Builders of bench-top assembly and test machines keep asking us for an electric gripper to replace a 16 mm pneumatic one, because their customers don't want compressed air on the bench. Please design it: a stepper-driven two-jaw parallel gripper on our 20 mm (NEMA 8) motor frame, about 1,500 a year. It's a mid-priced product. They'll pay for a good guide, not for ornament.

Each jaw moves 3 mm, so the gap between the finger faces goes from 15.5 to 21.5 mm. We need 14 N on each jaw with the grip point up to 20 mm beyond the jaw tips, parts of 0.1 kg, and a full stroke in half a second. It has to keep hold of the part if power fails, and survive 70 N pulling each jaw outward at the outer finger hole while at rest. The controller must see whether it closed on a part or on nothing. Customers have a 24 V stepper drive at 0.5 A a phase and 5 V for feedback; keep the total to 3 W. Expect a grip every ten seconds through a shift, indoors and dry.

Existing brackets and fingers must fit. Measured from the front face of the housing, the bracket holes are M4: a pair 16 mm apart in each side, 19.5 mm back, and a pair 24 mm apart, reachable from top and bottom, 25.3 mm back. Each jaw takes a finger on two M3 holes, 7.2 and 14.2 mm ahead of that face. Stay within 105 mm long, 43 mm wide with the jaws open, 30 mm high and 180 g, cables aside. We're a small-motor maker and assemble by hand at the bench. Simple dies and moulds are fine, but nothing with side actions.

## Design

## What the jaws ask of the motor

Two jaws at 14 N need 28 N. If the linkage and guide lose a tenth, the motor must give 28 / 0.9 = 31 N along its axis, so I rate the thrust at 32 N. Two cases load the parts harder:

- **Long fingers.** The grip point lies up to 38 mm ahead of the housing, and the jaw is driven 2.2 mm behind its face. 14 N at 40.4 mm tips each jaw with 566 N·mm.
- **Outside pull at rest.** 70 N at the outer hole gives 70 × 16.4 = 1,150 N·mm on each jaw, and 140 N back through the linkage to the motor. This case sizes the guide.

I expect about 14 mN·m from a single-stack motor while stepping, of which bearings and detent take 1. That estimate needs a test.

## Turning an axial pull into a parallel grip

The motor lies behind the jaws. Its rotor is the nut of a screw that pulls a rod. The rod's cross pin swings two bell cranks, and their tips move the jaws.

| Choice | Alternative | Why it loses |
|---|---|---|
| Motor behind the jaws | Left-and-right screw in line with the jaws | Motor and encoder are 37 mm long and the sliders 29 mm: 66 mm against 43 mm |
| Nut inside the rotor | Coupling and separate nut | A 10 mm nut and a coupling of about 10 mm come on top of 93 mm, over the 105 mm limit |
| Bell cranks | 45° wedge | At friction 0.12 it passes tan(45° − 6.8°) = 0.79, so it needs 36 N instead of 31 N |
| Jaws on balls | Plain slides | With long fingers, friction takes 2 × 0.12 × 14 × 40.4 / 14.3 = 9.5 N per jaw; the total passes the motor's stall |

Both lever arms are 10.3 mm. At the ends of travel the levers stand 9.4° off centre, which raises the force by 4%; mid-stroke is the weakest point, at 16 × 0.9 = 14.4 N. The levers also stop the rod from turning and keep the jaws centred. Their forks are half as thick as the rest, so both lap on one pin. Under 70 N the tip arm sees 70 × 7.3 / (3.2 × 4.0² / 6) ≈ 60 MPa.

An 11 mm collar on the rod ends both strokes. It is 2.6 mm thick between faces 6.0 mm apart, which leaves 3.4 mm of travel.

## A screw that is fast enough and still locks

The screw is 3.5 mm with a 30° trapezoid of 0.6096 mm lead. On a mean radius of 1.575 mm its lead angle is 3.5°; friction of 0.12 gives 7.1°. Torque at 32 N is 32 × 1.575 × tan 10.6° = 9.4 mN·m. With 13 mN·m available it stalls at about 44 N; I count on 43 N.

- **Twice the lead** takes 12.7 mN·m and has a lead angle of 7.0°, on the edge of slipping back.
- **Half the lead** runs at 3.8 mm/s at 750 r/min and takes 0.9 s for a stroke.

At 750 r/min the chosen lead moves the rod at 7.6 mm/s. At least 8.9 mm of full thread stays in the 10 mm nut.

## The ball guide

Each jaw runs on two rows of six 2 mm balls. The 1,150 N·mm puts 38 N across the end ball of each row, or 38 / cos 45° = 54 N along its contact. I estimate 2,400 MPa there, to be tested. The balls roll half the jaw's travel, 1.7 mm, and have 14.3 − 12 = 2.3 mm free. They therefore need no return path, only a plate at each end of the jaw.

## The motor round its nut

The stator has eight poles and the rotor 50 teeth, for 200 steps a turn. A bore of 11.3 mm round an 11.2 mm rotor leaves an air gap of 0.05 mm. To hold it, the stator is honed after bonding, the rotor is ground on its own journals, and both covers centre in the honed bore. Two 6 × 10 × 3 mm ball bearings carry the rotor, and a threaded ring sets their end play.

## Pieces, materials and processes

| Piece | Material | Process | What it asks of the shape |
|---|---|---|---|
| Body | 6063-T6 | Extruded, milled, anodised | Grooves run full length |
| Guide, jaws | Stainless 420 | Milled, hardened, ground | Raceways run out at both ends |
| Levers | 16MnCr5 | Milled, case-hardened, ground | Open fork, plain bore |
| Ball stops | Stainless 304 | Stamped | Flat, 0.6 mm |
| Rod, lead screw | Stainless 303 | Turned; rod slit, screw broached, no PTFE coating | Round on one axis |
| Mounting plate | 6061-T6 | Milled, anodised | Two set-ups |
| Motor covers | A380 | Die-cast, bored | Draft; lead notch opens along the pull |
| Laminations | M400-50A | Stamped, bonded, honed or ground | 0.5 mm sheet |
| Rotor tube | Phosphor bronze | Turned, tapped | Nut and journals in one part |
| Spacer, adjusting nut | Brass C360 | Turned | Short and round |
| Insulators | PA6 | Moulded | Straight pull |
| Encoder base, cap | PC-ABS | Moulded | Latches formed without side actions |
| Lead and encoder boards | FR4 | Etched | Through holes |
| Disc hub | 6061-T6 | Turned | Bore and disc seat in one chucking |

Balls, bearings, magnet, pins, screws, code disc, sensor and connectors are bought.

## Feedback and wiring

A 500-line optical encoder sits on the rear cover. Counted four times a line, it resolves 0.6096 / 2,000 = 0.0003 mm of rod travel. A part stops the jaws early; an empty grip runs to the collar's stop. There is no index track, so the gripper homes on a stop at power-up. After a power failure the locked jaws may still hold a part. It must be supported while they home open, or it drops; homing closed would mistake it for the stop. The body's switch grooves stay empty.

Four motor leads are soldered to a ring board inside the rear cover and leave through a grommet. The encoder has its own six-pin header. No wire crosses a moving joint.

## Assembly and service

1. Build stator and rotor, close them between the covers, set the end play and fit the mounting plate.
2. Run the screw, already tight in the rod, into the nut while a driver holds the rotor by its slot.
3. Slide rod and motor into the body and fasten the plate beside the motor.
4. Put the levers in from the sides and press in their pivots.
5. Fit the guide with its jaws on two dowels and four screws.
6. Add the encoder, set the disc with a feeler gauge and snap on the cap.

The guide comes off from the front for cleaning. Pivots can be driven out through 1.5 mm holes, so a change of levers is bench work.

## Check against the brief

| Target | Verdict |
|---|---|
| Gap 15.5 to 21.5 mm | Not yet shown: 15.2 to 21.9 mm before play; joint clearances use about 0.15 mm at each end. Closed, that leaves 0.1 mm, which 0.05 mm of error in the rod's stop uses up, so the tolerances of rod, body and plate have to be worked out |
| 14 N a jaw, long fingers | To be tested: 14.4 N worked out, with losses assumed |
| 0.1 kg part | To be tested with the grip: 2 × 14 × 0.1 = 2.8 N of hold against 1 N |
| Stroke in 0.5 s | To be tested: 0.45 s plus ramps, if torque holds at 750 r/min |
| Hold without power | To be tested: it locks while thread friction stays above 0.06, and greased PTFE can come near that. The screw is therefore bare: greased steel on bronze lies near the 0.12 reckoned with above, but may wear faster |
| 70 N on each jaw | Missed on paper: levers at 60 MPa and jaw posts at 70 × 11.4 / (8 × 5² / 6) = 24 MPa are lightly stressed, but the front bearing is over its usual thrust limit, so a thrust bearing must be added; raceways to be tested |
| Part or no part | Met after homing, for parts that keep the jaws off the stop; how far off, given the linkage's flex under thrust, has to be worked out |
| 24 V, 3 W | 24 V met: a phase drops 0.5 A × 5 Ω = 2.5 V. 3 W missed: 2 × 0.5² × 5 Ω = 2.5 W, plus 0.5 W for the encoder, use it up at rest with cold windings. Windings 40 °C warmer take 0.4 W more, and full thrust at full speed takes (9.4 + 1) mN·m × 78.5 rad/s = 0.8 W. The customer's drive is therefore to be set to cut the coil current after each stroke; the stroke itself still takes 2.5 + 0.4 + 0.5 + 0.8 = 4.2 W at full thrust, with iron losses on top, so a question to the buyer: may 3 W be the mean over ten seconds, or may the motor outgrow its 20 mm frame? |
| 105 × 43 × 30 mm | Met: 93 × 39 × 26.5 mm, jaws open, which leaves 12 mm of length for the thrust bearing |
| 180 g | About 160 g estimated; to be weighed |
| Brackets and fingers | Met: M4 16 mm apart at 19.5 mm and 24 mm apart at 25.3 mm, M3 at 7.2 and 14.2 mm |
| Duty, indoors and dry | Wear of nut and raceways to be tested; the buyer has still to say for how many grips |
| No side actions | Met: castings and mouldings all open along the motor's axis |
| Mid price | Not costed; ground guide and honed stator have to be priced at 1,500 a year |

**Weak spots**

- **Front bearing.** 140 N of pure thrust exceeds a quarter of its static rating of roughly 215 N, the usual limit for so small a bearing. The bearing goes in through the cover's spigot, which the stator bore limits to 11.28 mm, so a larger one would not pass. A thrust ball bearing ahead of it must take the rod's pull; its size, its seats on the rotor tube and in a longer front cover, and the way the threaded ring then sets the end play have to be worked out, and it will use some of the 12 mm of length in hand.
- **Guide wall.** Only 0.9 mm of steel stands between each raceway and the screw-head recesses, and 0.4 mm between these and the outside, thinning to 0.1 mm at the chamfered front edge. Its give under an end ball and its distortion in hardening have to be worked out.
- **Open guide.** It has no seals and relies on a clean room and grease. The brief promises only a dry room, so wipers or a cleaning interval must be settled.
- **Air gap.** 0.05 mm makes honing and grinding unavoidable. Fits and run-out still use 0.03 mm, so their tolerances must be fixed.
- **Feedback.** The encoder reads the rotor, so it cannot see play in the levers, or a part lost while the motor is off, which with the current cut is the whole time it holds one. Closing again briefly would show the loss.

## Rod pull and coil power still open

The model that follows has no thrust bearing yet. Release waits for it, for the open sums and tests above, and for the buyer's answers.

design.py (build123d, millimetres) builds the pieces and their assembly, and ends with product, the parts list, where each made piece names the folder of its shop programs. Its other words: bodies: what moves as one, the first standing still; joins: how the copies of a body hold; joints: a tree, each at 0 in the pose drawn; stops: copies that meet at the end of a range; loops: pins that close a linkage; couples: gears, screws, belts and cables; cables: drawn only; order: each copy with the way it comes from, and how far; show: about six seconds of the product at work; stands: false if it is held, hung or bolted down; mounted: what a wall, door or bench holds; along: threaded on before the wire is fixed; in_place: wound, tied or threaded where it sits; yearly: how many are made in a year; spec: the ratings, loads, sizes and flows of such a product; lead: screwed in along its way; drives: what moves each axis; tools: tool points with their payload. Part 1 of 2:

FILE: design.py
"""Two-jaw parallel gripper with a 20 mm hybrid linear stepper and an optical encoder.

The rotor is the nut of a through screw. The screw pulls a rod, the rod swings two
bell cranks, and these move the jaws along a ball guide.

Sizes are given in the gripper's own frame: X along the guide, Y up, Z along the motor
from the guide's front face to the encoder. LIE lays that frame on the floor.
"""

from collections import namedtuple
from math import atan, cos, degrees, radians, sin, tan

from build123d import *


# A tapped hole: size, pitch, length of full thread, depth of the tap drill.
Tapped = namedtuple("Tapped", "d pitch thread drill")
LEAD_IN = 0.3
FOOT = (Align.CENTER, Align.CENTER, Align.MIN)
HEAD = (Align.CENTER, Align.CENTER, Align.MAX)

# Guide
GUIDE_L, GUIDE_T, GUIDE_CORNER, GUIDE_EDGE = 38, 7, 0.6, 0.3
GUIDE_STEP, GUIDE_STEP_L = 0.3, 3.1
CHANNEL_W, CHANNEL_D, CHANNEL_R = 9.6, 3.4, 0.5
GUIDE_SCREWS = (27, 17.4)
GUIDE_HOLE, GUIDE_CBORE, GUIDE_CBORE_D = 2.7, 4.8, 2.8
WINDOW_L, WINDOW_W = 8.6, 4  # for the levers
DOWEL_D, DOWEL_L, DOWEL_PITCH, DOWEL_OUT = 2.5, 6, 17.4, 2.5
DOWEL_SLIP, DOWEL_HOLE_D, DOWEL_SEAT_D = 2.55, 3.5, DOWEL_L - DOWEL_OUT

# Raceways: gothic arches that touch the ball at 45 degrees; graded balls take up the 0.003 left on each flank.
# 70 N at the outer finger hole puts 54 N on the end balls, 2400 MPa. Raceways, pivots, forks and sockets run in lithium grease.
BALL_D, BALL_PITCH, BALLS_A_ROW = 2, 2.15, 6
RACE_Y, RACE_Z = 4.4, 1.5
ARCH_R, ARCH_SHIFT = 1.06, 0.04  # each flank's radius, and its centre's offset from the ball's, both ways

# Jaws: each has 3 mm of stroke, and under load the gap between the posts runs from 15.5 to 21.5
JAW_X, JAW_L, JAW_W, JAW_STROKE = 1.7, 14.3, 8, 3
JAW_BACK, JAW_END, JAW_FRONT, JAW_TIP = 3.2, -1.9, -2.8, -18.2
JAW_LEDGE = 0.7
POST_X, POST_T, POST_ROOT, POST_EDGE = 6.7, 5, 1.5, 0.3
FINGER_TAP, FINGER_MOUTH = Tapped(3, 0.5, POST_T, POST_T), 3.7
FINGER_HOLES = (JAW_TIP + 4, JAW_TIP + 11)
SOCKET_W, SOCKET_H, SOCKET_D, SOCKET_R = 3.66, 4.7, 3, 0.75  # for the lever's tip
STOP_T, STOP_H, STOP_FRONT, STOP_BACK, STOP_CORNER = 0.6, 9.2, JAW_END, 3, 0.5
STOP_SCREW_Z, STOP_SCREW_PITCH, STOP_HOLE, STOP_SINK = 0.2, 4.2, 2.4, 3.2
STOP_TAP, STOP_MOUTH = Tapped(1.6, 0.35, 3, 3.6), 2.3

# Body: the section of a 16 mm pneumatic gripper. Its switch grooves stay empty: the encoder alone senses the jaws.
BODY_W, BODY_H, BODY_L, BODY_CORNER = 30.6, 23.6, 27.5, 0.5
SIDE_MOUTH, SIDE_W, SIDE_D, SIDE_LIP = 5.4, 6.4, 5.8, 2
SWITCH_PITCH, SWITCH_D, SWITCH_MOUTH, SWITCH_SUNK = 11.2, 4.1, 3, 2.15
SLOT_W, SLOT_D = 8.5, 10.7
ROD_BORE, ROOM_D, ROOM_L = 8, 16, 7.5
MOUNT_MOUTH = 4.3
TOP_TAP, TOP_PITCH, TOP_Z = Tapped(4, 0.7, BODY_H, BODY_H), 24, 18.3
SIDE_TAP, SIDE_PITCH, SIDE_Z = Tapped(4, 0.7, 4.5, 5.7), 16, 12.5
FRONT_TAP, REAR_TAP = Tapped(2.5, 0.45, 4.6, 5.4), Tapped(2, 0.4, 3.9, 4.6)

# Levers, with equal arms, and the rod between them
ARM, PIVOT_Z, PIVOT_D, PIVOT_L, PIVOT_MOUTH = 10.3, 12.5, 3, 20, 4
LEVER_T, LEVER_R, LEVER_BORE, HUB_D, HUB_L = 3.2, 3, 3.03, 4.8, 8.3
TIP_D, NECK_W, SHANK_W, LEVER_FILLET = 3.6, 2.2, 4.8, 1.1
FORK_W, FORK_PAST, FORK_BACK, FORK_LAP, FORK_GAP = 2.53, 1.6, 0.3, 2.9, 0.1
CROSS_D, CROSS_L, PIN_GRIP = 2.5, 6, 0.02  # pins are pressed into holes reamed this much under
KNOCK_OUT = 1.5  # each pin stops on the floor of its hole; a punch reaches pivots and cross pin through it
CROSS_SLIP, CROSS_MOUTH = 2.52, 3.3  # the cross pin slips through one cheek, and is pressed into the one on the anvil
ROD_D, ROD_NOSE, CLEVIS_W, CLEVIS_D = 7.95, 2.8, 3.4, 4.2
COLLAR_D = 11  # the collar is both end stops
ROD_TAP = Tapped(2.5, 0.45, 5.4, 6.3)
TRAVEL = JAW_STROKE + 0.4  # the rod's stroke takes in the play of fork, pivot and tip
SHUT = 0.8  # what the rod has still to pull
OPEN, PULLED = SHUT - TRAVEL, TRAVEL / 2 - SHUT

SCREW_D, LEAD, THREAD_ANGLE, THREAD_H = 3.5, 0.6096, 30, 0.35  # greased but not coated, so that it locks
SCREW_L, SCREW_PLAIN, STUD_L = 25.5, 7, 4.5
SHANK_D, SHANK_L = 3.49, 4  # the plain shank, which the rod's bore holds in line
SCREW_TIP_D, SCREW_TIP_L = 2.7, 1.5  # leads into the nut
KEY_AF, KEY_DEPTH, KEY_DRILL, KEY_MOUTH = 1.5, 2, 2.8, 1.9  # socket for a hexagon key

# Mounting plate
PLATE_H, PLATE_T, PLATE_CORNER = 20.6, 3, 1
PLATE_SPIGOT, PLATE_SPIGOT_L, PLATE_BORE, PLATE_RECESS = 15.95, 1.5, 5, 1.9
PLATE_SCREWS, M2_HOLE, M2_SINK, SINK_DROP = (25.4, 14.4), 2.2, 4, 0.3
M2_HEAD, STOP_HEAD, HEAD_RIM = 3.8, 3, 0.3  # ISO 7046 heads have a straight rim above the cone

# Motor: NEMA 8 face, 20 square, four M2 on a 16 square, 15 pilot
FRAME, FRAME_R, TIE_PITCH, PILOT_D, PILOT_L = 20, 2, 16, 15, 1.5
FRONT_L, REAR_L, SHEET_T, SHEETS = 5.5, 6.7, 0.5, 30
HEAD_RECESS_R, HEAD_RECESS_D = 2.3, 2
PAD_W, PAD_L, PAD_H = 5.4, 3.2, 0.2  # the blind lead exit on top of the rear cover
COVER_DRAFT, POCKET_DRAFT, POCKET_FILLET = 1, 4, 0.5
POCKET_AF, POCKET_CORNER, FRONT_POCKET, REAR_POCKET = 17.8, 1.5, 2.6, 4.1
BOSS_D, BOSS_Z, SPIGOT_D, SPIGOT_L, SPIGOT_EDGE = 11.7, 0.2, 11.28, 1, 0.2  # the spigots clear the cups wherever the adjusting nut stands
BEARING_BORE, BEARING_D, BEARING_W = 6, 10, 3  # MR106ZZ; the motor's stall thrust is a fifth of its static rating
RING_D, SHOULDER_D = 6.9, 9  # what bears on the inner and on the outer ring
# the adjusting nut takes up 0.4 either way, and its full thread then still ends two pitches short of the tap's tip
NUT_TAP, NUT_L, NUT_NOSE, NUT_BORE = Tapped(11, 0.5, 3.5, 4.3), 3.9, 1.4, 5
NUT_NOSE_D, NUT_RELIEF, NUT_KEY, NUT_KEY_PITCH = 9.85, 0.5, 1.2, 7.6
NOTCH_W, LEAD_D, LEAD_GRIP, LEAD_PITCH = 5.6, 0.8, 0.7, 1.1  # lead exit
EAR_T, EAR_HOOK, EAR_H = 0.6, 0.7, 0.7  # of the grommet
LEAD_BOARD_AF, LEAD_BOARD_BORE, LEAD_BOARD_T = 17.1, 12.5, 0.8
TERMINAL_R, TERMINAL_APART, LEAD_HOLE, WIRE_HOLE = 7.6, 9, 0.6, 0.4  # the two holes of a terminal stand 9 degrees apart

# Stator and rotor, 1.8 degrees a step, with an air gap of 0.05
# The stator is honed and the rotor ground after bonding. Spigots, seats, bearings and run-out then use 0.03 of the gap.
POLES, ROTOR_TEETH, POLE_TEETH = 8, 50, 5
STATOR_BORE, YOKE_AF, POLE_W, SHOE_W, SHOE_BACK = 11.3, 17.4, 1.4, 3.1, 6.35
TOOTH_GAP, GAP_ROOT, TOOTH_H = 0.44, 0.36, 0.35  # teeth are 0.38 of their pitch wide; the rotor's gaps narrow to the root
LOCK_D, LOCK_H, LOCK_AT, LOCK_HOLE = 1, 0.25, (8.6, 5.8), 1.1  # half-sheared pegs lock each stator sheet into the next
LINER_T, LINER_L, LINER_PLAY, LINER_DRAFT = 0.62, 7.2, 0.03, 0.6
GUARD_IN, GUARD_W, GUARD_H = 6.15, 4.2, 2
COIL_IN, COIL_OUT, COIL_THIN, COIL_T = 6.8, 7.95, 0.95, 1.3  # coils taper toward the bore, and leave 0.8 for the winding needle
CUP_D, CUP_BORE, CUP_FLAT, CUP_SHEETS, CUP_PLAY = 11.2, 6.8, 3.1, 11, 0.01
MAGNET_D, MAGNET_BORE, MAGNET_T = 10.8, 6.85, 1
JOURNAL_D, CUP_SEAT_D, SEAT_PAST = 6.005, CUP_BORE - 2 * CUP_PLAY, 0.6  # the seat runs on past the last sheet, into the spacer
SPACER_D, SPACER_BORE, SPACER_RECESS_D, SPACER_RECESS_L = 8.6, 6.1, 6.9, 0.9
TUBE_BORE, TUBE_NUT_L, TUBE_END_D, TUBE_SLOT, FLANGE_D = 3.7, 10, 4.98, 1, 7.6
FLANGE_BEVEL = (FLANGE_D - RING_D) / 2  # keeps flange and spacer off the bearings' shields

# Encoder
ENCODER_D, ENCODER_WALL, ENCODER_DRAFT, ENCODER_FILLET = 22.6, 1.2, 1, 0.3
BASE_L, CAP_L, CAP_EDGE, CAP_END = 2.3, 7.9, 1, 1
HOOD_W, HOOD_Y, HOOD_CORNER, BASE_CROWN = 14.4, 11.8, 0.8, 12.6
BOARD_T, TAB_W, TAB_Y = 1.6, 13.8, 14
BOARD_D, BOARD_AF, BOARD_BORE = 19.8, 19, 6.2
ENCODER_SCREWS, ENCODER_BOSS = 14, 4.4
PEG_D, PEG_HOLE, PEG_SEAT, PEG_XY = 1.4, 1.6, 3, 5.7
BASE_PILOT, BASE_PILOT_L, BASE_BORE = 8.8, 0.8, 6.4
LATCH_W, LATCH_SLIT, LATCH_ROOT, LATCH_PROUD = 3.6, 1, 4.3, 0.3
LATCH_DROP, CATCH_Z, CATCH_X, CATCH_PLAY, BARB = 2.2, 1.2, 10, 0.2, 0.45
HEADER_W, HEADER_H, HEADER_BACK, HEADER_FRONT = 9.25, 3.5, 1.05, 4.45  # Molex PicoBlade 53048-0610
HEADER_Y, HEADER_PITCH, HEADER_PINS, HEADER_HOLE = 10.25, 1.25, 6, 0.5
TRACK_R, SENSOR, SENSOR_GAP = 6.65, (3.95, 3.4, 0.96), 1.1  # 500 lines
DISC_D, DISC_BORE, DISC_T = 16, 7, 0.2
DISC_HUB_D, DISC_HUB_BORE, DISC_HUB_L, DISC_PILOT_L = 11, 5, 2.6, DISC_T  # the pilot ends flush with the code face
SET_TAP = Tapped(1.6, 0.35, 3, 3)

# Stations along the axis
BODY_Z = GUIDE_T
PLATE_Z = BODY_Z + BODY_L
MOTOR_Z = PLATE_Z + PLATE_T
STACK_Z = MOTOR_Z + FRONT_L
STACK_L = SHEETS * SHEET_T
REAR_Z = STACK_Z + STACK_L
BASE_Z = REAR_Z + REAR_L
BOARD_Z = BASE_Z + BASE_L
DISC_Z = BOARD_Z + BOARD_T + SENSOR[2] + SENSOR_GAP
CROSS_Z = PIVOT_Z + PULLED
COLLAR_Z, ROD_L = PLATE_Z - ROOM_L - OPEN - CROSS_Z, PLATE_Z - PLATE_SPIGOT_L - SHUT - CROSS_Z
SWING = degrees(atan(PULLED / ARM))
SOCKET_X = ARM - ARM * sin(radians(SWING)) - JAW_X
TUBE_Z = STACK_Z - BEARING_W
LEAD_Z = GUARD_H + LEAD_BOARD_T + LEAD_D / 2
CUP_L = CUP_SHEETS * SHEET_T
CORE_L = 2 * CUP_L + MAGNET_T
CUP_Z = STACK_Z + (STACK_L - CORE_L) / 2
SPACER_L = CUP_Z - STACK_Z
HUB_Z = DISC_Z + DISC_T
TUBE_L = HUB_Z + DISC_HUB_L - 0.2 - TUBE_Z
PLUG_AT = (34, 2.25 - BODY_H / 2, 61)


def grid(pitches):
    """The four corners of a centred rectangle."""
    return [(sx * pitches[0] / 2, sy * pitches[1] / 2) for sx, sy in ((1, 1), (-1, 1), (-1, -1), (1, -1))]


def turn(point, angle):
    """A point of the XY plane, turned about the origin."""
    c, s = cos(radians(angle)), sin(radians(angle))
    return (point[0] * c - point[1] * s, point[0] * s + point[1] * c)


def turned(profile):
    """Revolves a half section of (radius, z) about Z into the part being built."""
    with BuildSketch(Plane.XZ) as section:
        Polygon(*profile)
    revolve(section.sketch, Axis.Z)


def seat(d, depth, mouth):
    """A flat-bottomed hole with a 45 degree lead-in at each current location."""
    Cylinder(d / 2, depth, align=HEAD, mode=Mode.SUBTRACT)
    Cone(d / 2, mouth / 2, (mouth - d) / 2, align=HEAD, mode=Mode.SUBTRACT)


def tapped(tap, mouth=None):
    """A blind tapped hole at each current location."""
    seat(tap.d, tap.thread, mouth or tap.d + 0.2)
    Hole((tap.d - tap.pitch) / 2, tap.drill)


def face_at(axis, place):
    """The plane square to a signed axis at a coordinate, looking outward."""
    way = Vector(*axis)
    return Plane(origin=Vector(*map(abs, axis)) * place, z_dir=way)


def chamfered_mouths(points, way, d, mouth):
    """A 45 degree lead-in on holes of diameter d that open toward way."""
    with Locations(*[Plane(origin=point, z_dir=way) for point in points]):
        Cone(d / 2, mouth / 2, (mouth - d) / 2, align=HEAD, mode=Mode.SUBTRACT)


# ---------------------------------------------------------------- guide and jaws


def raceway(y, root):
    """The arch's section in (y, z): its balls run at y, and its root points that way along Y."""
    with BuildSketch() as arch:
        for way, mode in ((1, Mode.ADD), (-1, Mode.INTERSECT)):
            with Locations((y - root * ARCH_SHIFT, RACE_Z + way * ARCH_SHIFT)):
                Circle(ARCH_R, mode=mode)
    return arch.sketch


def make_guide():
    with BuildPart() as guide:
        with BuildSketch():
            RectangleRounded(GUIDE_L, BODY_H - 2 * GUIDE_STEP, GUIDE_CORNER)
        extrude(amount=GUIDE_STEP_L)
        with BuildSketch(Plane.XY.offset(GUIDE_STEP_L)):
            RectangleRounded(GUIDE_L, BODY_H, GUIDE_CORNER)
        extrude(amount=GUIDE_T - GUIDE_STEP_L)
        chamfer(guide.faces().sort_by(Axis.Z)[0].edges(), GUIDE_EDGE)
        # channel, with a raceway in each wall
        with BuildSketch(Plane.YZ):
            RectangleRounded(CHANNEL_W, 2 * CHANNEL_D, CHANNEL_R)
            add([raceway(side * RACE_Y, side) for side in (1, -1)])
        extrude(amount=GUIDE_L, both=True, mode=Mode.SUBTRACT)
        with BuildSketch():
            with GridLocations(2 * ARM, 0, 2, 1):
                SlotOverall(WINDOW_L, WINDOW_W)
        extrude(amount=GUIDE_T, mode=Mode.SUBTRACT)
        with Locations(face_at((0, 0, -1), 0)), Locations(*grid(GUIDE_SCREWS)):
            CounterBoreHole(GUIDE_HOLE / 2, GUIDE_CBORE / 2, GUIDE_CBORE_D)
        with Locations((0, DOWEL_PITCH / 2, GUIDE_T), (0, -DOWEL_PITCH / 2, GUIDE_T)):
            seat(DOWEL_SLIP, DOWEL_HOLE_D, DOWEL_D + 2 * LEAD_IN)
    return guide.part


def make_jaw():
    """Slider and post in one; X runs outward from the inner end."""
    post_out = POST_X + POST_T
    with BuildPart() as jaw:
        with BuildSketch(Plane.XZ) as side:
            Polygon((0, JAW_BACK), (0, JAW_END), (JAW_LEDGE, JAW_END), (JAW_LEDGE, JAW_FRONT),
                    (POST_X, JAW_FRONT), (POST_X, JAW_TIP), (post_out, JAW_TIP), (post_out, JAW_FRONT),
                    (JAW_L - JAW_LEDGE, JAW_FRONT), (JAW_L - JAW_LEDGE, JAW_END), (JAW_L, JAW_END), (JAW_L, JAW_BACK))
            fillet(side.vertices().group_by(Axis.Y)[1].sort_by(Axis.X)[1:3], POST_ROOT)
        extrude(amount=JAW_W / 2, both=True)
        chamfer(jaw.faces().sort_by(Axis.Z)[0].edges(), POST_EDGE)
        with BuildSketch(Plane.YZ):
            add([raceway(side * RACE_Y, -side) for side in (1, -1)])
        extrude(amount=JAW_L, mode=Mode.SUBTRACT)
        with BuildSketch(Plane.XY.offset(JAW_BACK)):
            with Locations((SOCKET_X, 0)):
                RectangleRounded(SOCKET_W, SOCKET_H, SOCKET_R)
        extrude(amount=-SOCKET_D, mode=Mode.SUBTRACT)
        # two M3 through the post for the user's finger
        with BuildSketch(Plane.YZ.offset(POST_X)):
            with Locations(*[(0, z) for z in FINGER_HOLES]):
                Circle(FINGER_TAP.d / 2)
        extrude(amount=POST_T, mode=Mode.SUBTRACT)
        for x, way in ((POST_X, -1), (post_out, 1)):
            chamfered_mouths([(x, 0, z) for z in FINGER_HOLES], (way, 0, 0), FINGER_TAP.d, FINGER_MOUTH)
        # two M1.6 in each end for the ball stops
        with Locations(*[Plane((x, side * STOP_SCREW_PITCH / 2, STOP_SCREW_Z), z_dir=(way, 0, 0))
                         for x, way in ((0, -1), (JAW_L, 1)) for side in (1, -1)]):
            tapped(STOP_TAP, STOP_MOUTH)
    return jaw.part


def make_ball_stop():
    """Closes both raceways at one end of a jaw; the screws lie on Y."""
    with BuildPart() as stop:
        with BuildSketch():
            with Locations(((STOP_FRONT + STOP_BACK) / 2 - STOP_SCREW_Z, 0)):
                RectangleRounded(STOP_BACK - STOP_FRONT, STOP_H, STOP_CORNER)
        extrude(amount=STOP_T)
        with Locations((0, STOP_SCREW_PITCH / 2, STOP_T), (0, -STOP_SCREW_PITCH / 2, STOP_T)):
            CounterSinkHole(STOP_HOLE / 2, STOP_SINK / 2, counter_sink_angle=90)
    return stop.part


# ---------------------------------------------------------------- body and linkage


def body_section():
    """The extruded profile, without its bore."""
    with BuildSketch() as section:
        RectangleRounded(BODY_W, BODY_H, BODY_CORNER)
        with GridLocations(BODY_W, 0, 2, 1):
            Rectangle(2 * SIDE_D, SIDE_MOUTH, mode=Mode.SUBTRACT)
        with GridLocations(BODY_W - SIDE_D - SIDE_LIP, 0, 2, 1):
            RectangleRounded(SIDE_D - SIDE_LIP, SIDE_W, 0.4, mode=Mode.SUBTRACT)
        with GridLocations(SWITCH_PITCH, BODY_H - 2 * SWITCH_SUNK, 2, 2):
            Circle(SWITCH_D / 2, mode=Mode.SUBTRACT)
        with GridLocations(SWITCH_PITCH, BODY_H, 2, 2):
            Rectangle(SWITCH_MOUTH, 2 * SWITCH_SUNK, mode=Mode.SUBTRACT)
    return section.sketch


def make_body():
    """Z runs from the face that carries the guide."""
    room_floor, pivot_z = BODY_L - ROOM_L, PIVOT_Z - BODY_Z
    with BuildPart() as body:
        extrude(body_section(), amount=BODY_L)
        Box(BODY_W, SLOT_W, SLOT_D, align=FOOT, mode=Mode.SUBTRACT)
        with Locations((0, 0, BODY_L)):
            seat(ROOM_D, ROOM_L, ROOM_D + 2 * LEAD_IN)
            Hole(ROD_BORE / 2)
            with Locations(*grid(PLATE_SCREWS)):
                tapped(REAR_TAP)
        chamfered_mouths([(0, 0, room_floor)], (0, 0, 1), ROD_BORE, ROD_BORE + 2 * LEAD_IN)
        with Locations(face_at((0, 0, -1), 0)), Locations(*grid(GUIDE_SCREWS)):
            tapped(FRONT_TAP)
        with Locations(*[Plane((0, side * DOWEL_PITCH / 2, 0), z_dir=(0, 0, -1)) for side in (1, -1)]):
            seat(DOWEL_D - PIN_GRIP, DOWEL_SEAT_D, DOWEL_D + 2 * LEAD_IN)
        # the lever pivots go in from the top, down to a shoulder
        with Locations(*[Plane((side * ARM, BODY_H / 2, pivot_z), z_dir=(0, 1, 0)) for side in (1, -1)]):
            seat(PIVOT_D - PIN_GRIP, (BODY_H + PIVOT_L) / 2, PIVOT_MOUTH)
            Hole(KNOCK_OUT / 2)
        # M4 mounting holes, from top to bottom
        with BuildSketch(Plane.XZ):
            with Locations((TOP_PITCH / 2, TOP_Z), (-TOP_PITCH / 2, TOP_Z)):
                Circle(TOP_TAP.d / 2)
        extrude(amount=BODY_H, both=True, mode=Mode.SUBTRACT)
        for way in (1, -1):
            chamfered_mouths([(side * TOP_PITCH / 2, way * BODY_H / 2, TOP_Z) for side in (1, -1)], (0, way, 0), TOP_TAP.d, MOUNT_MOUTH)
        with Locations(*[Plane((way * BODY_W / 2, side * SIDE_PITCH / 2, SIDE_Z), z_dir=(way, 0, 0))
                         for way in (1, -1) for side in (1, -1)]):
            tapped(SIDE_TAP, MOUNT_MOUTH)
    return body.part


def lever_outline():
    """The fork points along X, the round tip along -Y."""
    with BuildSketch() as outline:
        Circle(LEVER_R)
        Rectangle(ARM + FORK_PAST, 2 * LEVER_R, align=(Align.MIN, Align.CENTER))
        Polygon((-SHANK_W / 2, 0), (-NECK_W / 2, -ARM), (NECK_W / 2, -ARM), (SHANK_W / 2, 0))
        with Locations((0, -ARM)):
            Circle(TIP_D / 2)
        fillet([v for v in outline.vertices() if v.X < LEVER_R and -ARM < v.Y < -1], LEVER_FILLET)
        fillet(outline.vertices().group_by(Axis.X)[-1], 0.8)
    return outline.sketch


def make_lever():
    """Bell crank. Its fork is half as thick, so that two levers lap on one pin."""
    with BuildPart() as lever:
        extrude(lever_outline(), amount=LEVER_T / 2, both=True)
        Cylinder(HUB_D / 2, HUB_L)
        with Locations((ARM - FORK_LAP, 0, FORK_GAP / 2)):
            Box(ARM, 3 * LEVER_R, LEVER_T, align=(Align.MIN, Align.CENTER, Align.MAX), mode=Mode.SUBTRACT)
        with BuildSketch():
            with Locations((ARM - FORK_BACK + LEVER_R, 0)):
                SlotCenterToCenter(2 * LEVER_R, FORK_W)
        extrude(amount=LEVER_T, mode=Mode.SUBTRACT)
        Hole(LEVER_BORE / 2)
        for way in (1, -1):
            chamfered_mouths([(0, 0, way * HUB_L / 2)], (0, 0, way), LEVER_BORE, LEVER_BORE + 2 * LEAD_IN)
    return lever.part


ROD_PROFILE = [(ROD_D / 2 - 0.5, -ROD_NOSE), (ROD_D / 2, 0.5 - ROD_NOSE), (ROD_D / 2, COLLAR_Z), (COLLAR_D / 2 - LEAD_IN, COLLAR_Z),
               (COLLAR_D / 2, COLLAR_Z + LEAD_IN), (COLLAR_D / 2, ROD_L - LEAD_IN), (COLLAR_D / 2 - LEAD_IN, ROD_L)]


def make_rod():
    """Z runs from the cross pin toward the motor."""
    with BuildPart() as rod:
        turned([(0, -ROD_NOSE), *ROD_PROFILE, (0, ROD_L)])
        with Locations((0, 0, CLEVIS_D)):
            Box(COLLAR_D, CLEVIS_W, CLEVIS_D + ROD_NOSE, align=HEAD, mode=Mode.SUBTRACT)
        with Locations(face_at((0, 1, 0), ROD_D / 2)):
            seat(CROSS_SLIP, ROD_D / 2, CROSS_MOUTH)
            Cylinder((CROSS_D - PIN_GRIP) / 2, (ROD_D + CROSS_L) / 2, align=HEAD, mode=Mode.SUBTRACT)
            Hole(KNOCK_OUT / 2)
        with Locations((0, 0, ROD_L)):
            seat(SCREW_D, SHANK_L, SCREW_D + 2 * LEAD_IN)
        with Locations((0, 0, ROD_L - SHANK_L)):
            Cylinder(ROD_TAP.d / 2, ROD_TAP.thread, align=HEAD, mode=Mode.SUBTRACT)
            Cylinder((ROD_TAP.d - ROD_TAP.pitch) / 2, ROD_TAP.drill, align=HEAD, mode=Mode.SUBTRACT)
    return rod.part


STUD_RELIEF_D, STUD_RELIEF_L = 1.9, 1
SCREW_PROFILE = [(ROD_TAP.d / 2 - LEAD_IN, -STUD_L), (ROD_TAP.d / 2, LEAD_IN - STUD_L), (ROD_TAP.d / 2, -STUD_RELIEF_L),
                 (STUD_RELIEF_D / 2, -STUD_RELIEF_L), (STUD_RELIEF_D / 2, 0), (SHANK_D / 2 - 0.1, 0), (SHANK_D / 2, 0.1),
                 (SHANK_D / 2, SCREW_PLAIN - 1), (SCREW_D / 2, SCREW_PLAIN), (SCREW_D / 2, SCREW_L - SCREW_TIP_L - 0.4),
                 (SCREW_TIP_D / 2, SCREW_L - SCREW_TIP_L), (SCREW_TIP_D / 2, SCREW_L - 0.2), (SCREW_TIP_D / 2 - 0.2, SCREW_L)]


def make_lead_screw():
    """Its M2.5 stud is tightened into the rod by the socket, with thread locker; Z runs from the shoulder."""
    with BuildPart() as screw:
        turned([(0, -STUD_L), *SCREW_PROFILE, (KEY_MOUTH / 2, SCREW_L), (0, SCREW_L - KEY_MOUTH * cos(radians(30)))])
        with Locations((0, 0, SCREW_L)):
            Hole(KEY_AF / 2, KEY_DRILL)
        with BuildSketch(Plane.XY.offset(SCREW_L)):
            RegularPolygon(KEY_AF / 2, 6, major_radius=False)
        extrude(amount=-KEY_DEPTH, mode=Mode.SUBTRACT)
    return screw.part


def make_mounting_plate():
    """Centres the motor on the body; Z runs from the face on the body."""
    with BuildPart() as plate:
        with BuildSketch():
            RectangleRounded(BODY_W, PLATE_H, PLATE_CORNER)
        extrude(amount=PLATE_T)
        Cylinder(PLATE_SPIGOT / 2, PLATE_SPIGOT_L, align=HEAD)
        chamfer(plate.edges().sort_by(Axis.Z)[0], LEAD_IN)
        with Locations((0, 0, PLATE_T)):
            seat(PILOT_D, PLATE_RECESS, PILOT_D + 2 * LEAD_IN)
            Hole(PLATE_BORE / 2)
        # the countersinks are let down by the rim of the heads, which then lie under the faces
        for face, pitches in ((face_at((0, 0, 1), PLATE_T - SINK_DROP), PLATE_SCREWS), (face_at((0, 0, -1), SINK_DROP), (TIE_PITCH, TIE_PITCH))):
            with Locations(face), Locations(*grid(pitches)):
                CounterSinkHole(M2_HOLE / 2, M2_SINK / 2, counter_sink_angle=90)
    return plate.part


# ---------------------------------------------------------------- motor


def cover_shell(length, pocket):
    """What both die-cast covers share. Z runs outward from the face on the stack."""
    with BuildPart() as shell:
        with BuildSketch():
            RectangleRounded(FRAME, FRAME, FRAME_R)
        extrude(amount=length, taper=COVER_DRAFT)
        # room for the ends of the coils, round the bearing boss
        with BuildSketch() as mouth:
            RegularPolygon(POCKET_AF / 2, POLES, major_radius=False, rotation=180 / POLES)
            fillet(mouth.vertices(), POCKET_CORNER)
        extrude(amount=pocket, taper=POCKET_DRAFT, mode=Mode.SUBTRACT)
        with Locations((0, 0, BOSS_Z)):
            Cone(BOSS_D / 2, BOSS_D / 2 + pocket * tan(radians(POCKET_DRAFT)), pocket, align=FOOT)
        fillet(shell.edges().filter_by_position(Axis.Z, pocket - 0.01, pocket + 0.01), POCKET_FILLET)
    return shell.part


def bearing_seat():
    """The spigot that centres a cover in two sheets of the honed bore, and the seat inside it."""
    turned([(0, -SPIGOT_L), (SPIGOT_D / 2 - SPIGOT_EDGE, -SPIGOT_L), (SPIGOT_D / 2, SPIGOT_EDGE - SPIGOT_L), (SPIGOT_D / 2, BOSS_Z), (0, BOSS_Z)])
    with Locations(face_at((0, 0, -1), -SPIGOT_L)):
        seat(BEARING_D, SPIGOT_L + BEARING_W, BEARING_D + 2 * SPIGOT_EDGE)


PILOT_PLAY = 0.04


def make_front_cover():
    with BuildPart() as cover:
        add(cover_shell(FRONT_L, FRONT_POCKET))
        with Locations((0, 0, FRONT_L)):
            Cylinder((PILOT_D - PILOT_PLAY) / 2, PILOT_L, align=FOOT)
        chamfer(cover.edges().sort_by(Axis.Z)[-1], LEAD_IN)
        bearing_seat()
        with Locations((0, 0, FRONT_L + PILOT_L)):
            tapped(NUT_TAP)
        # the tie screws take these threads from behind, the plate's screws from the front
        with Locations(*grid((TIE_PITCH, TIE_PITCH))):
            Hole(REAR_TAP.d / 2)
    return cover.part


def lead_notch():
    with BuildPart() as notch:
        with BuildSketch(Plane.YZ.offset(POCKET_AF / 2 - 1)):
            Trapezoid(NOTCH_W, REAR_POCKET, 90 - POCKET_DRAFT, align=(Align.CENTER, Align.MIN))
        extrude(amount=3)
    return notch.part


def blind_exit():
    with BuildPart() as pad:
        with BuildSketch():
            with Locations((0, FRAME / 2)):
                Rectangle(PAD_W, 2 * PAD_H)
        extrude(amount=PAD_L, taper=COVER_DRAFT)
    return pad.part


LOCKS = [turn(LOCK_AT, 90 * k) for k in range(4)]


def make_rear_cover():
    with BuildPart() as cover:
        add(cover_shell(REAR_L, REAR_POCKET))
        add(blind_exit())
        add(lead_notch(), mode=Mode.SUBTRACT)
        bearing_seat()
        # the last sheet's pegs clock the cover
        with Locations(*LOCKS):
            Cylinder(LOCK_HOLE / 2, 2 * LOCK_H, align=FOOT, mode=Mode.SUBTRACT)
        Hole(SHOULDER_D / 2)
        # corners let down for the heads of the tie screws
        with BuildSketch(Plane.XY.offset(REAR_L)):
            with GridLocations(TIE_PITCH + 2 * HEAD_RECESS_R, TIE_PITCH + 2 * HEAD_RECESS_R, 2, 2):
                RectangleRounded(4 * HEAD_RECESS_R, 4 * HEAD_RECESS_R, HEAD_RECESS_R)
        extrude(amount=-HEAD_RECESS_D, mode=Mode.SUBTRACT)
        with Locations(*grid((TIE_PITCH, TIE_PITCH))):
            Hole(M2_HOLE / 2)
        with Locations((0, 0, REAR_L)), GridLocations(ENCODER_SCREWS, 0, 2, 1):
            Hole(REAR_TAP.d / 2, REAR_L - REAR_POCKET + 2 * POCKET_FILLET)
    return cover.part


def slot_outline(wall, start):
    """The slot between the poles at 0 and 45 degrees, less a lining, from a radius outward."""
    flank, back = POLE_W / 2 + wall, YOKE_AF / 2 - wall
    corner = (back, back * tan(radians(180 / POLES)))
    return [(start, flank), (back, flank), corner, turn((back, -flank), 360 / POLES), turn((start, -flank), 360 / POLES)]


def slot_punch():
    """One slot with its opening between two pole shoes."""
    shoe = [(STATOR_BORE / 2 - 0.6, SHOE_W / 2), (SHOE_BACK, SHOE_W / 2)]
    return [*shoe, *slot_outline(0, SHOE_BACK), *[turn((u, -v), 360 / POLES) for u, v in shoe[::-1]]]


TOOTH_GAPS = [pole * 360 / POLES + (k - POLE_TEETH / 2 + 1) * 360 / ROTOR_TEETH for pole in range(POLES) for k in range(POLE_TEETH - 1)]


def make_stator_lamination():
    with BuildPart() as lamination:
        with BuildSketch():
            RectangleRounded(FRAME, FRAME, FRAME_R)
            Circle(STATOR_BORE / 2, mode=Mode.SUBTRACT)
            with PolarLocations(0, POLES):
                Polygon(*slot_punch(), mode=Mode.SUBTRACT)
            with Locations(*[Rot(0, 0, angle) * Pos(STATOR_BORE / 2, 0) for angle in TOOTH_GAPS]):
                Rectangle(2 * TOOTH_H, TOOTH_GAP, mode=Mode.SUBTRACT)
            with Locations(*grid((TIE_PITCH, TIE_PITCH))):
                Circle(M2_HOLE / 2, mode=Mode.SUBTRACT)
        extrude(amount=SHEET_T)
        with Locations(*LOCKS):
            Cylinder(LOCK_D / 2, SHEET_T + LOCK_H, align=FOOT)
            Cylinder(LOCK_D / 2, LOCK_H, align=FOOT, mode=Mode.SUBTRACT)
    return lamination.part


def slot_plug(wall, start, top):
    """A slot filled to its lining, from top down to the liner's tip, with draft."""
    lean = tan(radians(LINER_DRAFT))
    with BuildPart() as plug:
        for z in (top, -LINER_L):
            with BuildSketch(Plane.XY.offset(z)):
                Polygon(*slot_outline(wall - z * lean, start - z * lean))
        loft(ruled=True)
    return plug.part


def make_insulator():
    """Lines half the length of each slot and carries the coils' ends. Z = 0 lies on the stack."""
    collar = YOKE_AF / 2 - LINER_PLAY
    with BuildPart() as insulator:
        with BuildSketch():
            RegularPolygon(collar, POLES, major_radius=False, rotation=180 / POLES)
            RegularPolygon(GUARD_IN, POLES, major_radius=False, rotation=180 / POLES, mode=Mode.SUBTRACT)
        extrude(amount=LINER_T)
        with BuildSketch(Plane.XY.offset(LINER_T)):
            RegularPolygon(collar, POLES, major_radius=False, rotation=180 / POLES)
            RegularPolygon(collar - LINER_T, POLES, major_radius=False, rotation=180 / POLES, mode=Mode.SUBTRACT)
        extrude(amount=GUARD_H - LINER_T)
        with PolarLocations(0, POLES):
            add(slot_plug(LINER_PLAY, COIL_IN + 0.3, 0))
            add(slot_plug(LINER_PLAY + LINER_T, GUARD_IN - 1, LINER_T), mode=Mode.SUBTRACT)
        # guards that keep the wire off the bearing boss
        with BuildSketch():
            with PolarLocations(GUARD_IN + LINER_T / 2, POLES):
                Rectangle(LINER_T, GUARD_W)
        extrude(amount=GUARD_H)
    return insulator.part


def make_coil():
    """35 turns of 0.16 wire round one pole, 1.25 ohm. The pole points along X."""
    wide, long = POLE_W + 2 * (LINER_PLAY + LINER_T + 0.08), STACK_L + 2 * LINER_T
    with BuildPart() as coil:
        for radius, thick in ((COIL_IN, COIL_THIN), (COIL_OUT, COIL_T)):
            with BuildSketch(Plane.YZ.offset(radius)):
                RectangleRounded(wide + 2 * thick, long + 2 * thick, thick)
        loft(ruled=True)
        Box(FRAME, wide, long, mode=Mode.SUBTRACT)
    return coil.part


# The terminals of coils 1, 2, 7 and 8, each over the slot beside its coil.
TERMINALS = [(pole + 0.5) * 360 / POLES for pole in (0, 1, 6, 7)]
LEAD_HOLES = [turn((TERMINAL_R, 0), angle) for angle in TERMINALS]
WIRE_HOLES = [turn((TERMINAL_R, 0), angle - TERMINAL_APART) for angle in TERMINALS]


def lead_board_outline():
    with BuildSketch() as outline:
        RegularPolygon(LEAD_BOARD_AF / 2, POLES, major_radius=False, rotation=180 / POLES)
        fillet(outline.vertices(), POCKET_CORNER)
        Circle(LEAD_BOARD_BORE / 2, mode=Mode.SUBTRACT)
    return outline.sketch


def make_lead_board():
    """Leads and winding ends are soldered into holes of their own. A pull on a lead ends where the rim meets the cover's wall."""
    with BuildPart() as board:
        extrude(lead_board_outline(), amount=LEAD_BOARD_T)
        for holes, d in ((LEAD_HOLES, LEAD_HOLE), (WIRE_HOLES, WIRE_HOLE)):
            with Locations(*holes):
                Hole(d / 2)
    return board.part


def tube_profile():
    """The rotor tube's outside, from its front end."""
    flange, cups = BEARING_W + SPACER_L, BEARING_W + SPACER_L + CORE_L + SEAT_PAST
    journal = 2 * BEARING_W + 2 * SPACER_L + CORE_L + LEAD_IN
    return [(JOURNAL_D / 2 - LEAD_IN, 0), (JOURNAL_D / 2, LEAD_IN), (JOURNAL_D / 2, BEARING_W),
            (RING_D / 2, BEARING_W), (FLANGE_D / 2, BEARING_W + FLANGE_BEVEL), (FLANGE_D / 2, flange), (CUP_SEAT_D / 2, flange),
            (CUP_SEAT_D / 2, cups - LEAD_IN), (JOURNAL_D / 2, cups), (JOURNAL_D / 2, journal - LEAD_IN),
            (TUBE_END_D / 2, journal + LEAD_IN), (TUBE_END_D / 2, TUBE_L - LEAD_IN), (TUBE_END_D / 2 - LEAD_IN, TUBE_L)]


def make_rotor_tube():
    """The rotor's shaft, and over its first 10 mm the trapezoid nut of the lead screw."""
    with BuildPart() as tube:
        turned([(SCREW_D / 2 + LEAD_IN, 0), *tube_profile(), (TUBE_BORE / 2, TUBE_L), (TUBE_BORE / 2, TUBE_NUT_L),
                (SCREW_D / 2, TUBE_NUT_L), (SCREW_D / 2, LEAD_IN)])
        # the flat that clocks and drives the laminations
        with Locations((CUP_FLAT - CUP_PLAY, 0, BEARING_W + SPACER_L)):
            Box(1, CUP_BORE, CORE_L + SEAT_PAST, align=(Align.MIN, Align.CENTER, Align.MIN), mode=Mode.SUBTRACT)
        # a driver turns the rotor by this slot
        with Locations((0, 0, TUBE_L)):
            Box(TUBE_SLOT, JOURNAL_D, TUBE_SLOT, align=HEAD, mode=Mode.SUBTRACT)
    return tube.part


ROTOR_GAPS = [(k + 0.25) * 360 / ROTOR_TEETH for k in range(ROTOR_TEETH)]
ROTOR_GAP = [(CUP_D / 2 + TOOTH_H, GAP_ROOT / 2 - TOOTH_GAP), (CUP_D / 2 + TOOTH_H, TOOTH_GAP - GAP_ROOT / 2),
             (CUP_D / 2 - TOOTH_H, GAP_ROOT / 2), (CUP_D / 2 - TOOTH_H, -GAP_ROOT / 2)]


def make_rotor_lamination():
    """Eleven make a cup. The teeth stand a quarter pitch off the flat, so a cup that is turned over is half a tooth on."""
    with BuildPart() as lamination:
        with BuildSketch():
            Circle(CUP_D / 2)
            with PolarLocations(0, ROTOR_TEETH, ROTOR_GAPS[0]):
                Polygon(*ROTOR_GAP, mode=Mode.SUBTRACT)
            Circle(CUP_BORE / 2, mode=Mode.SUBTRACT)
            with Locations((CUP_FLAT, 0)):
                Rectangle(CUP_BORE / 2 - CUP_FLAT + 0.1, CUP_BORE / 2, align=(Align.MIN, Align.CENTER))
        extrude(amount=SHEET_T)
    return lamination.part


def ring(outside, bore, length):
    with BuildPart() as part:
        Cylinder(outside / 2, length, align=FOOT)
        Hole(bore / 2)
    return part.part


SPACER_PROFILE = [(SPACER_D / 2, 0), (SPACER_D / 2, SPACER_L - FLANGE_BEVEL), (RING_D / 2, SPACER_L)]


def make_spacer():
    with BuildPart() as spacer:
        turned([(SPACER_BORE / 2, 0), *SPACER_PROFILE, (SPACER_BORE / 2, SPACER_L)])
        Cylinder(SPACER_RECESS_D / 2, SPACER_RECESS_L, align=FOOT, mode=Mode.SUBTRACT)
    return spacer.part


NUT_PROFILE = [(NUT_NOSE_D / 2, 0), (NUT_NOSE_D / 2, NUT_NOSE), (NUT_TAP.d / 2, NUT_NOSE + 0.5),
               (NUT_TAP.d / 2, NUT_L - 0.4), (NUT_TAP.d / 2 - 0.4, NUT_L)]


def make_adjusting_nut():
    """Its nose presses the front bearing's outer ring. Set with a pin key to 0.01 of end play, and locked with varnish."""
    with BuildPart() as nut:
        turned([(SHOULDER_D / 2, 0), *NUT_PROFILE, (NUT_BORE / 2, NUT_L), (NUT_BORE / 2, NUT_RELIEF), (SHOULDER_D / 2, NUT_RELIEF)])
        with Locations((0, 0, NUT_L)), GridLocations(NUT_KEY_PITCH, 0, 2, 1):
            Hole(NUT_KEY / 2, NUT_L / 2)
    return nut.part


# ---------------------------------------------------------------- encoder

PEGS = [(PEG_XY, -PEG_XY), (-PEG_XY, PEG_XY)]
HEADER_XS = [(k - (HEADER_PINS - 1) / 2) * HEADER_PITCH for k in range(HEADER_PINS)]


def base_outline(inset):
    """Round, with an arched tab under the board's tongue."""
    half = HOOD_W / 2 - inset
    with BuildSketch() as outline:
        Circle(ENCODER_D / 2 - inset)
        with BuildLine():
            Polyline((-half, HOOD_Y - 0.4 - inset), (-half, 0), (half, 0), (half, HOOD_Y - 0.4 - inset))
            ThreePointArc((half, HOOD_Y - 0.4 - inset), (0, BASE_CROWN - inset), (-half, HOOD_Y - 0.4 - inset))
        make_face()
        fillet(outline.vertices().group_by(Axis.Y)[-1], HOOD_CORNER)
    return outline.sketch


def make_encoder_base():
    """A shallow tray. Z runs from the face on the motor."""
    with BuildPart() as base:
        extrude(base_outline(0), amount=BASE_L)
        extrude(Pos(0, 0, ENCODER_WALL) * base_outline(ENCODER_WALL), amount=BASE_L, mode=Mode.SUBTRACT)
        fillet(base.faces().filter_by(Plane.XY).sort_by(Axis.Z)[1].edges(), ENCODER_FILLET)
        with GridLocations(ENCODER_SCREWS, 0, 2, 1):
            Cylinder(ENCODER_BOSS / 2, BASE_L, align=FOOT)
        with Locations(*PEGS):
            Cylinder(PEG_SEAT / 2, BASE_L, align=FOOT)
            Cylinder(PEG_D / 2, BASE_L + BOARD_T, align=FOOT)
        chamfer(base.edges().group_by(Axis.Z)[-1], 0.2)
        # a ledge on each side for the cap's latches
        with GridLocations(2 * (CATCH_X - ENCODER_WALL / 2), 0, 2, 1):
            Box(2 * ENCODER_WALL, LATCH_W + 3, BASE_L, align=FOOT)
        with GridLocations(2 * (CATCH_X + 1), 0, 2, 1):
            Box(2, LATCH_W + 0.4, BASE_L, align=FOOT, mode=Mode.SUBTRACT)
            Box(2 + 2 * BARB, LATCH_W + 0.4, CATCH_Z, align=FOOT, mode=Mode.SUBTRACT)
        Cylinder(BASE_PILOT / 2, BASE_PILOT_L, align=HEAD)
        chamfer(base.edges().sort_by(Axis.Z)[0], 0.2)
        Hole(BASE_BORE / 2)
        with GridLocations(ENCODER_SCREWS, 0, 2, 1):
            Hole(M2_HOLE / 2)
    return base.part


def board_outline():
    with BuildSketch() as outline:
        Circle(BOARD_D / 2)
        Rectangle(BOARD_AF, BOARD_D, mode=Mode.INTERSECT)
        Rectangle(TAB_W, TAB_Y, align=(Align.CENTER, Align.MIN))
        fillet([v for v in outline.vertices() if v.Y > BOARD_D / 4], 0.6)
    return outline.sketch


def make_encoder_board():
    with BuildPart() as board:
        extrude(board_outline(), amount=BOARD_T)
        Hole(BOARD_BORE / 2)
        with GridLocations(ENCODER_SCREWS, 0, 2, 1):
            Hole(M2_HOLE / 2)
        with Locations(*PEGS):
            Hole(PEG_HOLE / 2)
        with Locations(*[(x, HEADER_Y) for x in HEADER_XS]):
            Hole(HEADER_HOLE / 2)
    return board.part


DISC_PILOT_D, HUB_EDGE = DISC_BORE - 0.02, 0.15
HUB_PROFILE = [(DISC_PILOT_D / 2, -DISC_PILOT_L), (DISC_PILOT_D / 2, 0), (DISC_HUB_D / 2, 0),
               (DISC_HUB_D / 2, DISC_HUB_L - HUB_EDGE), (DISC_HUB_D / 2 - HUB_EDGE, DISC_HUB_L)]


def make_disc_hub():
    """Set on the tube with a feeler gauge over the sensor. Z = 0 is the face that carries the code disc."""
    with BuildPart() as hub:
        turned([(0, -DISC_PILOT_L), *HUB_PROFILE, (0, DISC_HUB_L)])
        Hole(DISC_HUB_BORE / 2)
        chamfered_mouths([(0, 0, -DISC_PILOT_L)], (0, 0, -1), DISC_HUB_BORE, DISC_HUB_BORE + 2 * HUB_EDGE)
        with BuildSketch(Plane.YZ):
            with Locations((0, DISC_HUB_L / 2)):
                Circle(SET_TAP.d / 2)
        extrude(amount=DISC_HUB_D, mode=Mode.SUBTRACT)
    return hub.part


def cap_form(inset):
    """The cap as a solid, drum and hood, with draft; an inset gives the room inside."""
    radius, length = ENCODER_D / 2 - inset, CAP_L - min(inset, CAP_END)
    with BuildPart() as form:
        Cone(radius, radius - length * tan(radians(ENCODER_DRAFT)), length, align=FOOT)
        fillet(form.edges().sort_by(Axis.Z)[-1], max(CAP_EDGE - inset, ENCODER_FILLET))
        with BuildPart() as hood:
            with BuildSketch():
                RectangleRounded(HOOD_W - 2 * inset, HOOD_Y - inset, HOOD_CORNER, align=(Align.CENTER, Align.MIN))
            extrude(amount=length, taper=ENCODER_DRAFT)
            fillet(hood.faces().sort_by(Axis.Z)[-1].edges(), ENCODER_FILLET)
    return form.part


def cap_openings():
    """The cuts that open toward the rim: for the board's tongue, the header and the latches."""
    with BuildPart() as openings:
        for wide, start, high in ((HOOD_W + 0.2, 6, BOARD_T + 0.1), (HEADER_W + 0.5, 8, BOARD_T + HEADER_H + 0.2)):
            with BuildSketch(Plane.XZ.offset(-start)):
                Trapezoid(wide, high, 90 - ENCODER_DRAFT, align=(Align.CENTER, Align.MIN))
            extrude(amount=start - TAB_Y)
        with BuildSketch(Plane.YZ) as slits:
            Trapezoid(LATCH_W + 2 * LATCH_SLIT + 0.2, LATCH_ROOT, 90 - ENCODER_DRAFT, align=(Align.CENTER, Align.MIN))
            Rectangle(LATCH_W, 3 * LATCH_ROOT, mode=Mode.SUBTRACT)
            fillet(slits.vertices().group_by(Axis.Y)[-1], ENCODER_FILLET)
        extrude(amount=ENCODER_D, both=True)
    return openings.part


def barb_windows():
    """The way through the cap's end for the steel that forms the back of each barb."""
    inside, catch = ENCODER_D / 2 - ENCODER_WALL, CATCH_Z - BASE_L - CATCH_PLAY
    with BuildPart() as windows:
        with BuildSketch(Plane.XZ):
            Polygon((inside - 1.1, catch), (inside, catch), (inside + 0.1, CAP_L + 1), (inside - 1.2, CAP_L + 1))
            mirror(about=Plane.YZ)
        extrude(amount=LATCH_W / 2, both=True)
    return windows.part


def make_encoder_cap():
    """Snaps over the base. Z runs from its rim."""
    outside, inside = ENCODER_D / 2, ENCODER_D / 2 - ENCODER_WALL
    with BuildPart() as cap:
        add(cap_form(0))
        add(cap_form(ENCODER_WALL), mode=Mode.SUBTRACT)
        add(cap_openings(), mode=Mode.SUBTRACT)
        with BuildSketch(Plane.XZ):
            Polygon((inside, -LATCH_DROP), (outside + LATCH_PROUD, -LATCH_DROP), (outside + LATCH_PROUD, 0),
                    (outside - 0.3, LATCH_ROOT + 1.5), (inside - BARB, LATCH_ROOT + 1.5), (inside - BARB, 0.7 - LATCH_DROP))
            mirror(about=Plane.YZ)
        extrude(amount=LATCH_W / 2, both=True)
        add(barb_windows(), mode=Mode.SUBTRACT)
    return cap.part


# ---------------------------------------------------------------- bought parts


def shank(d, length):
    with BuildPart() as part:
        Cylinder(d / 2, length, align=HEAD)
        chamfer(part.edges().sort_by(Axis.Z)[0], 0.12 * d)
    return part.part


def cross_recess(top, span):
    with Locations((0, 0, top)), PolarLocations(0, 2, angular_range=180):
        with Locations(Rot(90, 0, 0)):
            Wedge(span / 3, span / 2.4, span / 5, -span / 3, 0, 2 * span / 3, span / 5, rotation=(0, 0, 0),
                  align=(Align.CENTER, Align.MAX, Align.CENTER), mode=Mode.SUBTRACT)


def make_cap_screw():
    """ISO 4762 M2.5 x 8."""
    with BuildPart() as screw:
        Cylinder(4.5 / 2, 2.5, align=FOOT)
        chamfer(screw.edges().sort_by(Axis.Z)[-1], 0.2)
        with BuildSketch(Plane.XY.offset(2.5)):
            RegularPolygon(1, 6, major_radius=False)
        extrude(amount=-1.4, mode=Mode.SUBTRACT)
        add(shank(2.5, 8))
    return screw.part


def make_pan_screw(length):
    """ISO 7045 M2."""
    with BuildPart() as screw:
        turned([(0, 0), (2, 0), (2, 0.7), (1.2, 1.6), (0, 1.6)])
        cross_recess(1.6, 2.1)
        add(shank(2, length))
    return screw.part


def make_flat_screw(d, head, length):
    """ISO 7046, countersunk with a cross recess; the length includes the head."""
    with BuildPart() as screw:
        add(shank(d, length))
        turned([(0, 0), (head / 2, 0), (head / 2, -HEAD_RIM), (0, -HEAD_RIM - head / 2)])
        cross_recess(0, d)
    return screw.part


def make_set_screw():
    """ISO 4026 M1.6 x 3."""
    with BuildPart() as screw:
        add(shank(SET_TAP.d, SET_TAP.thread))
        with BuildSketch():
            RegularPolygon(0.35, 6, major_radius=False)
        extrude(amount=-1, mode=Mode.SUBTRACT)
    return screw.part


def make_pin(d, length, end):
    """ISO 2338 and ISO 8734: both ends taper at 15 degrees."""
    tip = d / 2 - end * tan(radians(15))
    with BuildPart() as pin:
        turned([(0, 0), (tip, 0), (d / 2, end), (d / 2, length - end), (tip, length), (0, length)])
    return pin.part


def make_ball():
    with BuildPart() as ball:
        Sphere(BALL_D / 2)
    return ball.part


def make_outer_ring():
    """With its balls and shields, which lie a little below the faces."""
    inside, land, outside = RING_D / 2 + 0.05, SHOULDER_D / 2, BEARING_D / 2
    with BuildPart() as outer:
        turned([(inside, 0.2), (land, 0.2), (land, 0), (outside, 0), (outside, BEARING_W),
                (land, BEARING_W), (land, BEARING_W - 0.2), (inside, BEARING_W - 0.2)])
        chamfer(outer.edges().filter_by(GeomType.CIRCLE).group_by(SortBy.RADIUS)[-1], 0.1)
    return outer.part

def make_grommet():
    """Fills the rear cover's notch and grips the leads; it is drawn in that cover's frame."""
    with BuildPart() as grommet:
        add(lead_notch())
        with Locations((POCKET_AF / 2 - 0.1, 0, 0)):
            Box(FRAME, FRAME, FRAME, align=(Align.MIN, Align.CENTER, Align.CENTER), mode=Mode.INTERSECT)
        with Locations((FRAME / 2, 0, 0)):
            Box(1, NOTCH_W + 1.4, REAR_POCKET + 1, align=(Align.MIN, Align.CENTER, Align.MIN))
        # an ear on each side hooks behind the cover's wall, over the lead board
        with Locations((POCKET_AF / 2 - 0.25, 0, LEAD_Z)):
            with GridLocations(0, NOTCH_W, 1, 2):
                Box(EAR_T, 2 * EAR_HOOK, EAR_H, align=(Align.MAX, Align.CENTER, Align.CENTER))
            Box(0.4, NOTCH_W - 0.6, EAR_H)
        with BuildSketch(Plane.YZ):
            with Locations((0, LEAD_Z)), GridLocations(LEAD_PITCH, 0, 4, 1):
                Circle(LEAD_GRIP / 2)
        extrude(amount=FRAME, mode=Mode.SUBTRACT)
    return grommet.part


def make_header():
    """Its mouth looks along Y; the origin is the middle of its row of pins, on the board."""
    with BuildPart() as header:
        with Locations((0, -HEADER_BACK, 0)):
            Box(HEADER_W, HEADER_BACK + HEADER_FRONT, HEADER_H, align=(Align.CENTER, Align.MIN, Align.MIN))
        with Locations((0, HEADER_FRONT, 0.5)):
            Box(HEADER_W - 1.2, 3.2, HEADER_H - 1, align=(Align.CENTER, Align.MAX, Align.MIN), mode=Mode.SUBTRACT)
        with Locations(*[(x, 0, 0) for x in HEADER_XS]):
            Cylinder(0.2, BOARD_T + 0.7, align=HEAD)
            with Locations((0, 1, HEADER_H / 2)):
                Box(0.3, 2.6, 0.6, align=(Align.CENTER, Align.MIN, Align.CENTER))
    return header.part


def make_sensor():
    with BuildPart() as sensor:
        Box(*SENSOR, align=FOOT)
    return sensor.part


def make_motor_plug():
    """JST PHR-4 with its polarising ribs; the leads enter at X = 0."""
    with BuildPart() as plug:
        Box(6.85, 4.5, 9.8, align=(Align.MIN, Align.CENTER, Align.CENTER))
        with Locations((6.85, 2.25, 0)):
            Box(5.5, 1.2, 6.4, align=(Align.MAX, Align.MAX, Align.CENTER), mode=Mode.SUBTRACT)
        with Locations(*[(6.85, -0.4, 2 * k - 3) for k in range(4)]):
            Box(3, 1, 1, align=(Align.MAX, Align.CENTER, Align.CENTER), mode=Mode.SUBTRACT)
    return plug.part


# ---------------------------------------------------------------- assembly

LIE = Plane(origin=(0, 0, BODY_H / 2), x_dir=(0, 1, 0), z_dir=(1, 0, 0)).location
SIDES = (LIE, LIE * Rot(0, 0, 180))  # the far side, then the near one
FORWARD = Rot(0, 180, 0)
UPRIGHT = Rot(-90, 0, 0)
STOP_PLACES = (Pos(JAW_X, 0, STOP_SCREW_Z) * Rot(0, -90, 0), Pos(JAW_X + JAW_L, 0, STOP_SCREW_Z) * Rot(0, -90, 0) * Rot(180, 0, 0))
BALL_XS = [JAW_X + JAW_L / 2 + (k - (BALLS_A_ROW - 1) / 2) * BALL_PITCH for k in range(BALLS_A_ROW)]
TIES = grid((TIE_PITCH, TIE_PITCH))

if __name__ == "__main__":
    jaw, ball_stop, lever, ball = make_jaw(), make_ball_stop(), make_lever(), make_ball()
    stator_sheet, rotor_sheet, insulator, coil = make_stator_lamination(), make_rotor_lamination(), make_insulator(), make_coil()
    inner_ring, outer_ring = ring(RING_D, BEARING_BORE, BEARING_W), make_outer_ring()
    cap_screw, tie_screw, encoder_screw = make_cap_screw(), make_pan_screw(22), make_pan_screw(6)
    stop_screw, plate_screw, motor_screw = make_flat_screw(1.6, STOP_HEAD, 3), make_flat_screw(2, M2_HEAD, 6), make_flat_screw(2, M2_HEAD, 5)
    pivot, dowel = make_pin(PIVOT_D, PIVOT_L, 0.5), make_pin(DOWEL_D, DOWEL_L, 0.4)
    bearing_zs = (TUBE_Z, REAR_Z)
    sunk, proud = SINK_DROP + (M2_SINK - M2_HEAD) / 2 - HEAD_RIM, HEAD_RIM - (STOP_SINK - STOP_HEAD) / 2
    assembly = Compound(children=[
        LIE * Location((0, 0, BODY_Z)) * make_body(),  # Body-1
        LIE * Location((0, 0, 0)) * make_guide(),  # Guide-1
        *[LIE * Location((x, y, GUIDE_CBORE_D)) * FORWARD * cap_screw for x, y in grid(GUIDE_SCREWS)],  # Guide screw
        *[side * Location((0, DOWEL_PITCH / 2, BODY_Z - DOWEL_OUT)) * dowel for side in SIDES],  # Dowel
        *[side * Location((JAW_X, 0, 0)) * jaw for side in SIDES],  # Jaw
        *[side * place * ball_stop for side in SIDES for place in STOP_PLACES],  # Ball stop
        *[side * place * Location((0, way * STOP_SCREW_PITCH / 2, STOP_T + proud)) * stop_screw for side in SIDES for place in STOP_PLACES for way in (1, -1)],  # Stop screw
        *[side * Location((x, way * RACE_Y, RACE_Z)) * ball for side in SIDES for way in (1, -1) for x in BALL_XS],  # Ball
        *[side * Location((ARM, 0, PIVOT_Z)) * UPRIGHT * Rot(0, 0, 180 + SWING) * lever for side in SIDES],  # Lever
        *[side * Location((ARM, -PIVOT_L / 2, PIVOT_Z)) * UPRIGHT * pivot for side in SIDES],  # Pivot pin
        LIE * Location((0, 0, CROSS_Z)) * make_rod(),  # Rod-1
        LIE * Location((0, -CROSS_L / 2, CROSS_Z)) * UPRIGHT * make_pin(CROSS_D, CROSS_L, 0.4),  # Cross pin-1
        LIE * Location((0, 0, CROSS_Z + ROD_L - SHANK_L)) * make_lead_screw(),  # Lead screw-1
        LIE * Location((0, 0, PLATE_Z)) * make_mounting_plate(),  # Mounting plate-1
